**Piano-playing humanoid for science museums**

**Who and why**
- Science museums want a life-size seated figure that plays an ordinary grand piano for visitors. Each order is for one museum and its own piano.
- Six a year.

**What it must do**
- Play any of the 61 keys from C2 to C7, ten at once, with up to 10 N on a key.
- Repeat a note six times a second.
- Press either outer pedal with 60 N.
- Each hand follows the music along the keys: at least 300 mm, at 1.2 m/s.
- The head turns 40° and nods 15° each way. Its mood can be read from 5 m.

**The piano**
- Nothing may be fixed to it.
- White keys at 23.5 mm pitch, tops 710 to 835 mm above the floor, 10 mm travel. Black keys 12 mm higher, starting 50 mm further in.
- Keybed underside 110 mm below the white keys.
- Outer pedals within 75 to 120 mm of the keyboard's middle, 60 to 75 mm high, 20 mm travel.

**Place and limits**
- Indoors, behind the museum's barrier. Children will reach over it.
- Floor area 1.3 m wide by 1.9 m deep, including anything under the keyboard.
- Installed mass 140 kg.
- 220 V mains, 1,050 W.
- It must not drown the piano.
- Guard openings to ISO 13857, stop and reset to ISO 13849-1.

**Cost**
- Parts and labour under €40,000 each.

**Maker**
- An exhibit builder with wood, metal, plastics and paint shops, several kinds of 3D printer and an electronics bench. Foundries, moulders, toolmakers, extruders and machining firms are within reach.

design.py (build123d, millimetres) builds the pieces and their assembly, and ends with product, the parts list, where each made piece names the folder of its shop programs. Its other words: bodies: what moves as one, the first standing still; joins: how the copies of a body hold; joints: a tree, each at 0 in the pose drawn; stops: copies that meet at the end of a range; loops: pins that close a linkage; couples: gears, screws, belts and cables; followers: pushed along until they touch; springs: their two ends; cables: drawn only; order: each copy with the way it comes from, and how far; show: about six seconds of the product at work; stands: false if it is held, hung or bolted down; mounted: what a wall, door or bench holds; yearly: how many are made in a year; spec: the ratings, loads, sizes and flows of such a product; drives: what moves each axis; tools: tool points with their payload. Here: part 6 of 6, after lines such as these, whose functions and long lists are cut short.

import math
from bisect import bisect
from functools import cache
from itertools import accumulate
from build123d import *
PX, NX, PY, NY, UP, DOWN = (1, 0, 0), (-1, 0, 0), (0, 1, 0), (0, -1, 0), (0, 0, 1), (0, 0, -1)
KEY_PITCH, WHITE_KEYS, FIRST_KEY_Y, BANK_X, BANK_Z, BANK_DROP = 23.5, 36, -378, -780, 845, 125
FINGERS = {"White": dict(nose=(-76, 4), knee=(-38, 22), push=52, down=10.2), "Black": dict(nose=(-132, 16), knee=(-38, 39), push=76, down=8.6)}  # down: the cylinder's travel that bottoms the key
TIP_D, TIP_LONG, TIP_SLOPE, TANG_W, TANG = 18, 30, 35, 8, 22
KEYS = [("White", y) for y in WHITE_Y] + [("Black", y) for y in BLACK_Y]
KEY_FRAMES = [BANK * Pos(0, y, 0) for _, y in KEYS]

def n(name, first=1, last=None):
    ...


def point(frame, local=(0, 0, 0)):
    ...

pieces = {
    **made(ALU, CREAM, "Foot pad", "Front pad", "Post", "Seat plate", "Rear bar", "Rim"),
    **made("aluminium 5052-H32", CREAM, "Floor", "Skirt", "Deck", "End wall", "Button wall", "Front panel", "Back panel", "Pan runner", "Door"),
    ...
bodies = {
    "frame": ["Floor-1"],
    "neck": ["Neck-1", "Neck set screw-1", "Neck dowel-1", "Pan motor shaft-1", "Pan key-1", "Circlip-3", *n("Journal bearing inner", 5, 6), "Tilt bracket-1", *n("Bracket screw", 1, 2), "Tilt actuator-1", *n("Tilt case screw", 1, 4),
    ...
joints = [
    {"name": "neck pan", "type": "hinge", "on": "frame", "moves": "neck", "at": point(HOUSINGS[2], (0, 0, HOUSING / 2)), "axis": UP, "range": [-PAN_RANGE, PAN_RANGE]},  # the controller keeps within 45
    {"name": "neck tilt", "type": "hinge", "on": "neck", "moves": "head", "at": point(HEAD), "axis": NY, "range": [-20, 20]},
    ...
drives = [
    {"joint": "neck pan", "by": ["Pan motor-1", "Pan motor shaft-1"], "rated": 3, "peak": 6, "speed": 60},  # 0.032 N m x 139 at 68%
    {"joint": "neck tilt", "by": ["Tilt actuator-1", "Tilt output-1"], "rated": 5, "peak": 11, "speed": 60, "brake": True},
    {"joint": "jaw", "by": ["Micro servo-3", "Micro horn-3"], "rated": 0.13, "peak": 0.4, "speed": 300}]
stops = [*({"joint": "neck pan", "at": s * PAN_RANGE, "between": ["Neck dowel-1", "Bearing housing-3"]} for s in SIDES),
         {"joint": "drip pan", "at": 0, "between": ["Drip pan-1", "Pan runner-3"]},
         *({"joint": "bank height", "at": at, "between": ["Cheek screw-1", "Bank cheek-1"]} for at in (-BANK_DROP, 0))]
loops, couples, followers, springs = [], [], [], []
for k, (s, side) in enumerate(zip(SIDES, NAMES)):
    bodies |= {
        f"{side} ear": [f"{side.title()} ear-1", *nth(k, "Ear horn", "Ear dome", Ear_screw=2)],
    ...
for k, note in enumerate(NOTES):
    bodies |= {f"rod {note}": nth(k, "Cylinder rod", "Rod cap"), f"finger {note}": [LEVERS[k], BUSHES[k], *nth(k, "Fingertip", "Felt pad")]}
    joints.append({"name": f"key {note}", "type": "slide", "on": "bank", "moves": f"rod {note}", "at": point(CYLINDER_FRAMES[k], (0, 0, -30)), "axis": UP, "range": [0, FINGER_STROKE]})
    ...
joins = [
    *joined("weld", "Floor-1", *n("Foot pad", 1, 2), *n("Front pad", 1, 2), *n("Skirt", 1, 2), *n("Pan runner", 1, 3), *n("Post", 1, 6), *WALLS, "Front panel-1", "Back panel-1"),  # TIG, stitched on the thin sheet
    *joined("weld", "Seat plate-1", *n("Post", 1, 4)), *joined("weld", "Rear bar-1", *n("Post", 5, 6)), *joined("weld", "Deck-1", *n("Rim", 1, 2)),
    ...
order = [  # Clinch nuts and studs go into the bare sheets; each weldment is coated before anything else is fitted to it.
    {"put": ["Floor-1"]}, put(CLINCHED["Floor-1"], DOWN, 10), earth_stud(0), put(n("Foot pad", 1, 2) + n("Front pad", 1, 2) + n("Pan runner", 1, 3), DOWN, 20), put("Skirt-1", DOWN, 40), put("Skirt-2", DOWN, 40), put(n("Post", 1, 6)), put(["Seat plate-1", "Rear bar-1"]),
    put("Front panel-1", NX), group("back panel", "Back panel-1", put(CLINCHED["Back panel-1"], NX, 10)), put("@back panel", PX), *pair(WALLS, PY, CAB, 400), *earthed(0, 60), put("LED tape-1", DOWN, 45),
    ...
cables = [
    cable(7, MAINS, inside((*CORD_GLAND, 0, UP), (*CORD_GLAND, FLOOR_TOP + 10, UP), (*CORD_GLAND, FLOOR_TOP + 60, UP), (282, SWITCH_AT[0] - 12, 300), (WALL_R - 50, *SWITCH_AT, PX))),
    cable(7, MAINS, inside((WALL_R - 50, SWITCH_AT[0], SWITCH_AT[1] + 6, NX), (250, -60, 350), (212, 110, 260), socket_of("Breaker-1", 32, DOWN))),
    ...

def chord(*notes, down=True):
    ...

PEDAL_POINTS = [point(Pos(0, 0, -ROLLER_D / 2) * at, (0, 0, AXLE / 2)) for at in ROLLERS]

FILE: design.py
product = {
    "name": "Piano-playing humanoid",
    "yearly": 6,
    "pieces": pieces, "bodies": bodies, "joins": joins, "joints": joints, "stops": stops, "loops": loops, "couples": couples, "followers": followers, "springs": springs,
    "drives": drives, "cables": cables, "order": order,
    "tools": [{"on": f"Fingertip-{k + 1}", "at": point(KEY_FRAMES[k], (FINGERS[KEYS[k][0]]["nose"][0], 0, FINGERS[KEYS[k][0]]["nose"][1] - TIP_D / 2)), "payload_kg": 1} for k in (14, WHITE_KEYS + 10)]
    + [{"on": f"Pedal roller-{k + 1}", "at": at, "payload_kg": 6} for k, at in enumerate(PEDAL_POINTS)],
    "stands": False, "mounted": [*n("Levelling foot", 1, 4), *n("Stand foot", 1, 2), *n("Floor anchor", 1, 10)],
    "show": [
        {"light": True, "seconds": 0.3},
        {"move": {"neck tilt": 16, "left ear": 60, "right ear": 55, "left brow": 20, "right brow": 20, "left hand": -120, "right hand": -180}, "seconds": 1},
        {"move": {**chord("C2", "G2", "C3", "E4", "G4", "C5"), "right ankle": -18, "jaw": 10}, "seconds": 0.3},
        {"move": {**chord("C2", "G2", "C3", "E4", "G4", "C5", down=False), "left hand": 60, "right hand": 70, "neck pan": -30, "left ear": 120, "jaw": 0}, "seconds": 1},
        {"move": {**chord("F3", "A3", "C4", "Ds6", "F6", "A6"), "right ankle": 0, "left ankle": -15}, "seconds": 0.3},
        {"move": {**chord("F3", "A3", "C4", "Ds6", "F6", "A6", down=False), "left hand": 170, "right hand": -100, "neck pan": 30, "left ear": -5, "right ear": 115, "left ankle": 0}, "seconds": 1.2},
        {"move": {**chord("G3", "B3", "D4", "Fs5", "As5", "D6"), "right ankle": -18, "jaw": 10, "left brow": 0, "right brow": 0}, "seconds": 0.3},
        {"move": {**chord("G3", "B3", "D4", "Fs5", "As5", "D6", down=False), "left hand": -100, "right hand": -230, "neck pan": 0, "neck tilt": -12, "left ear": 110}, "seconds": 1},
        {"move": {**chord("C2", "C3", "E4", "G4", "C5"), "right ankle": 0, "jaw": 0}, "seconds": 0.3},
        {"move": {**chord("C2", "C3", "E4", "G4", "C5", down=False), "left hand": 0, "right hand": 0, "neck tilt": 0, "left ear": 0, "right ear": 0}, "seconds": 1}],
    "spec": {"grams": 140000, "volts": 220, "watts": 1050,
             "loads": [{"on": f"Pedal roller-{k + 1}", "newtons": 60, "way": UP, "at": at} for k, at in enumerate(PEDAL_POINTS)]},
}
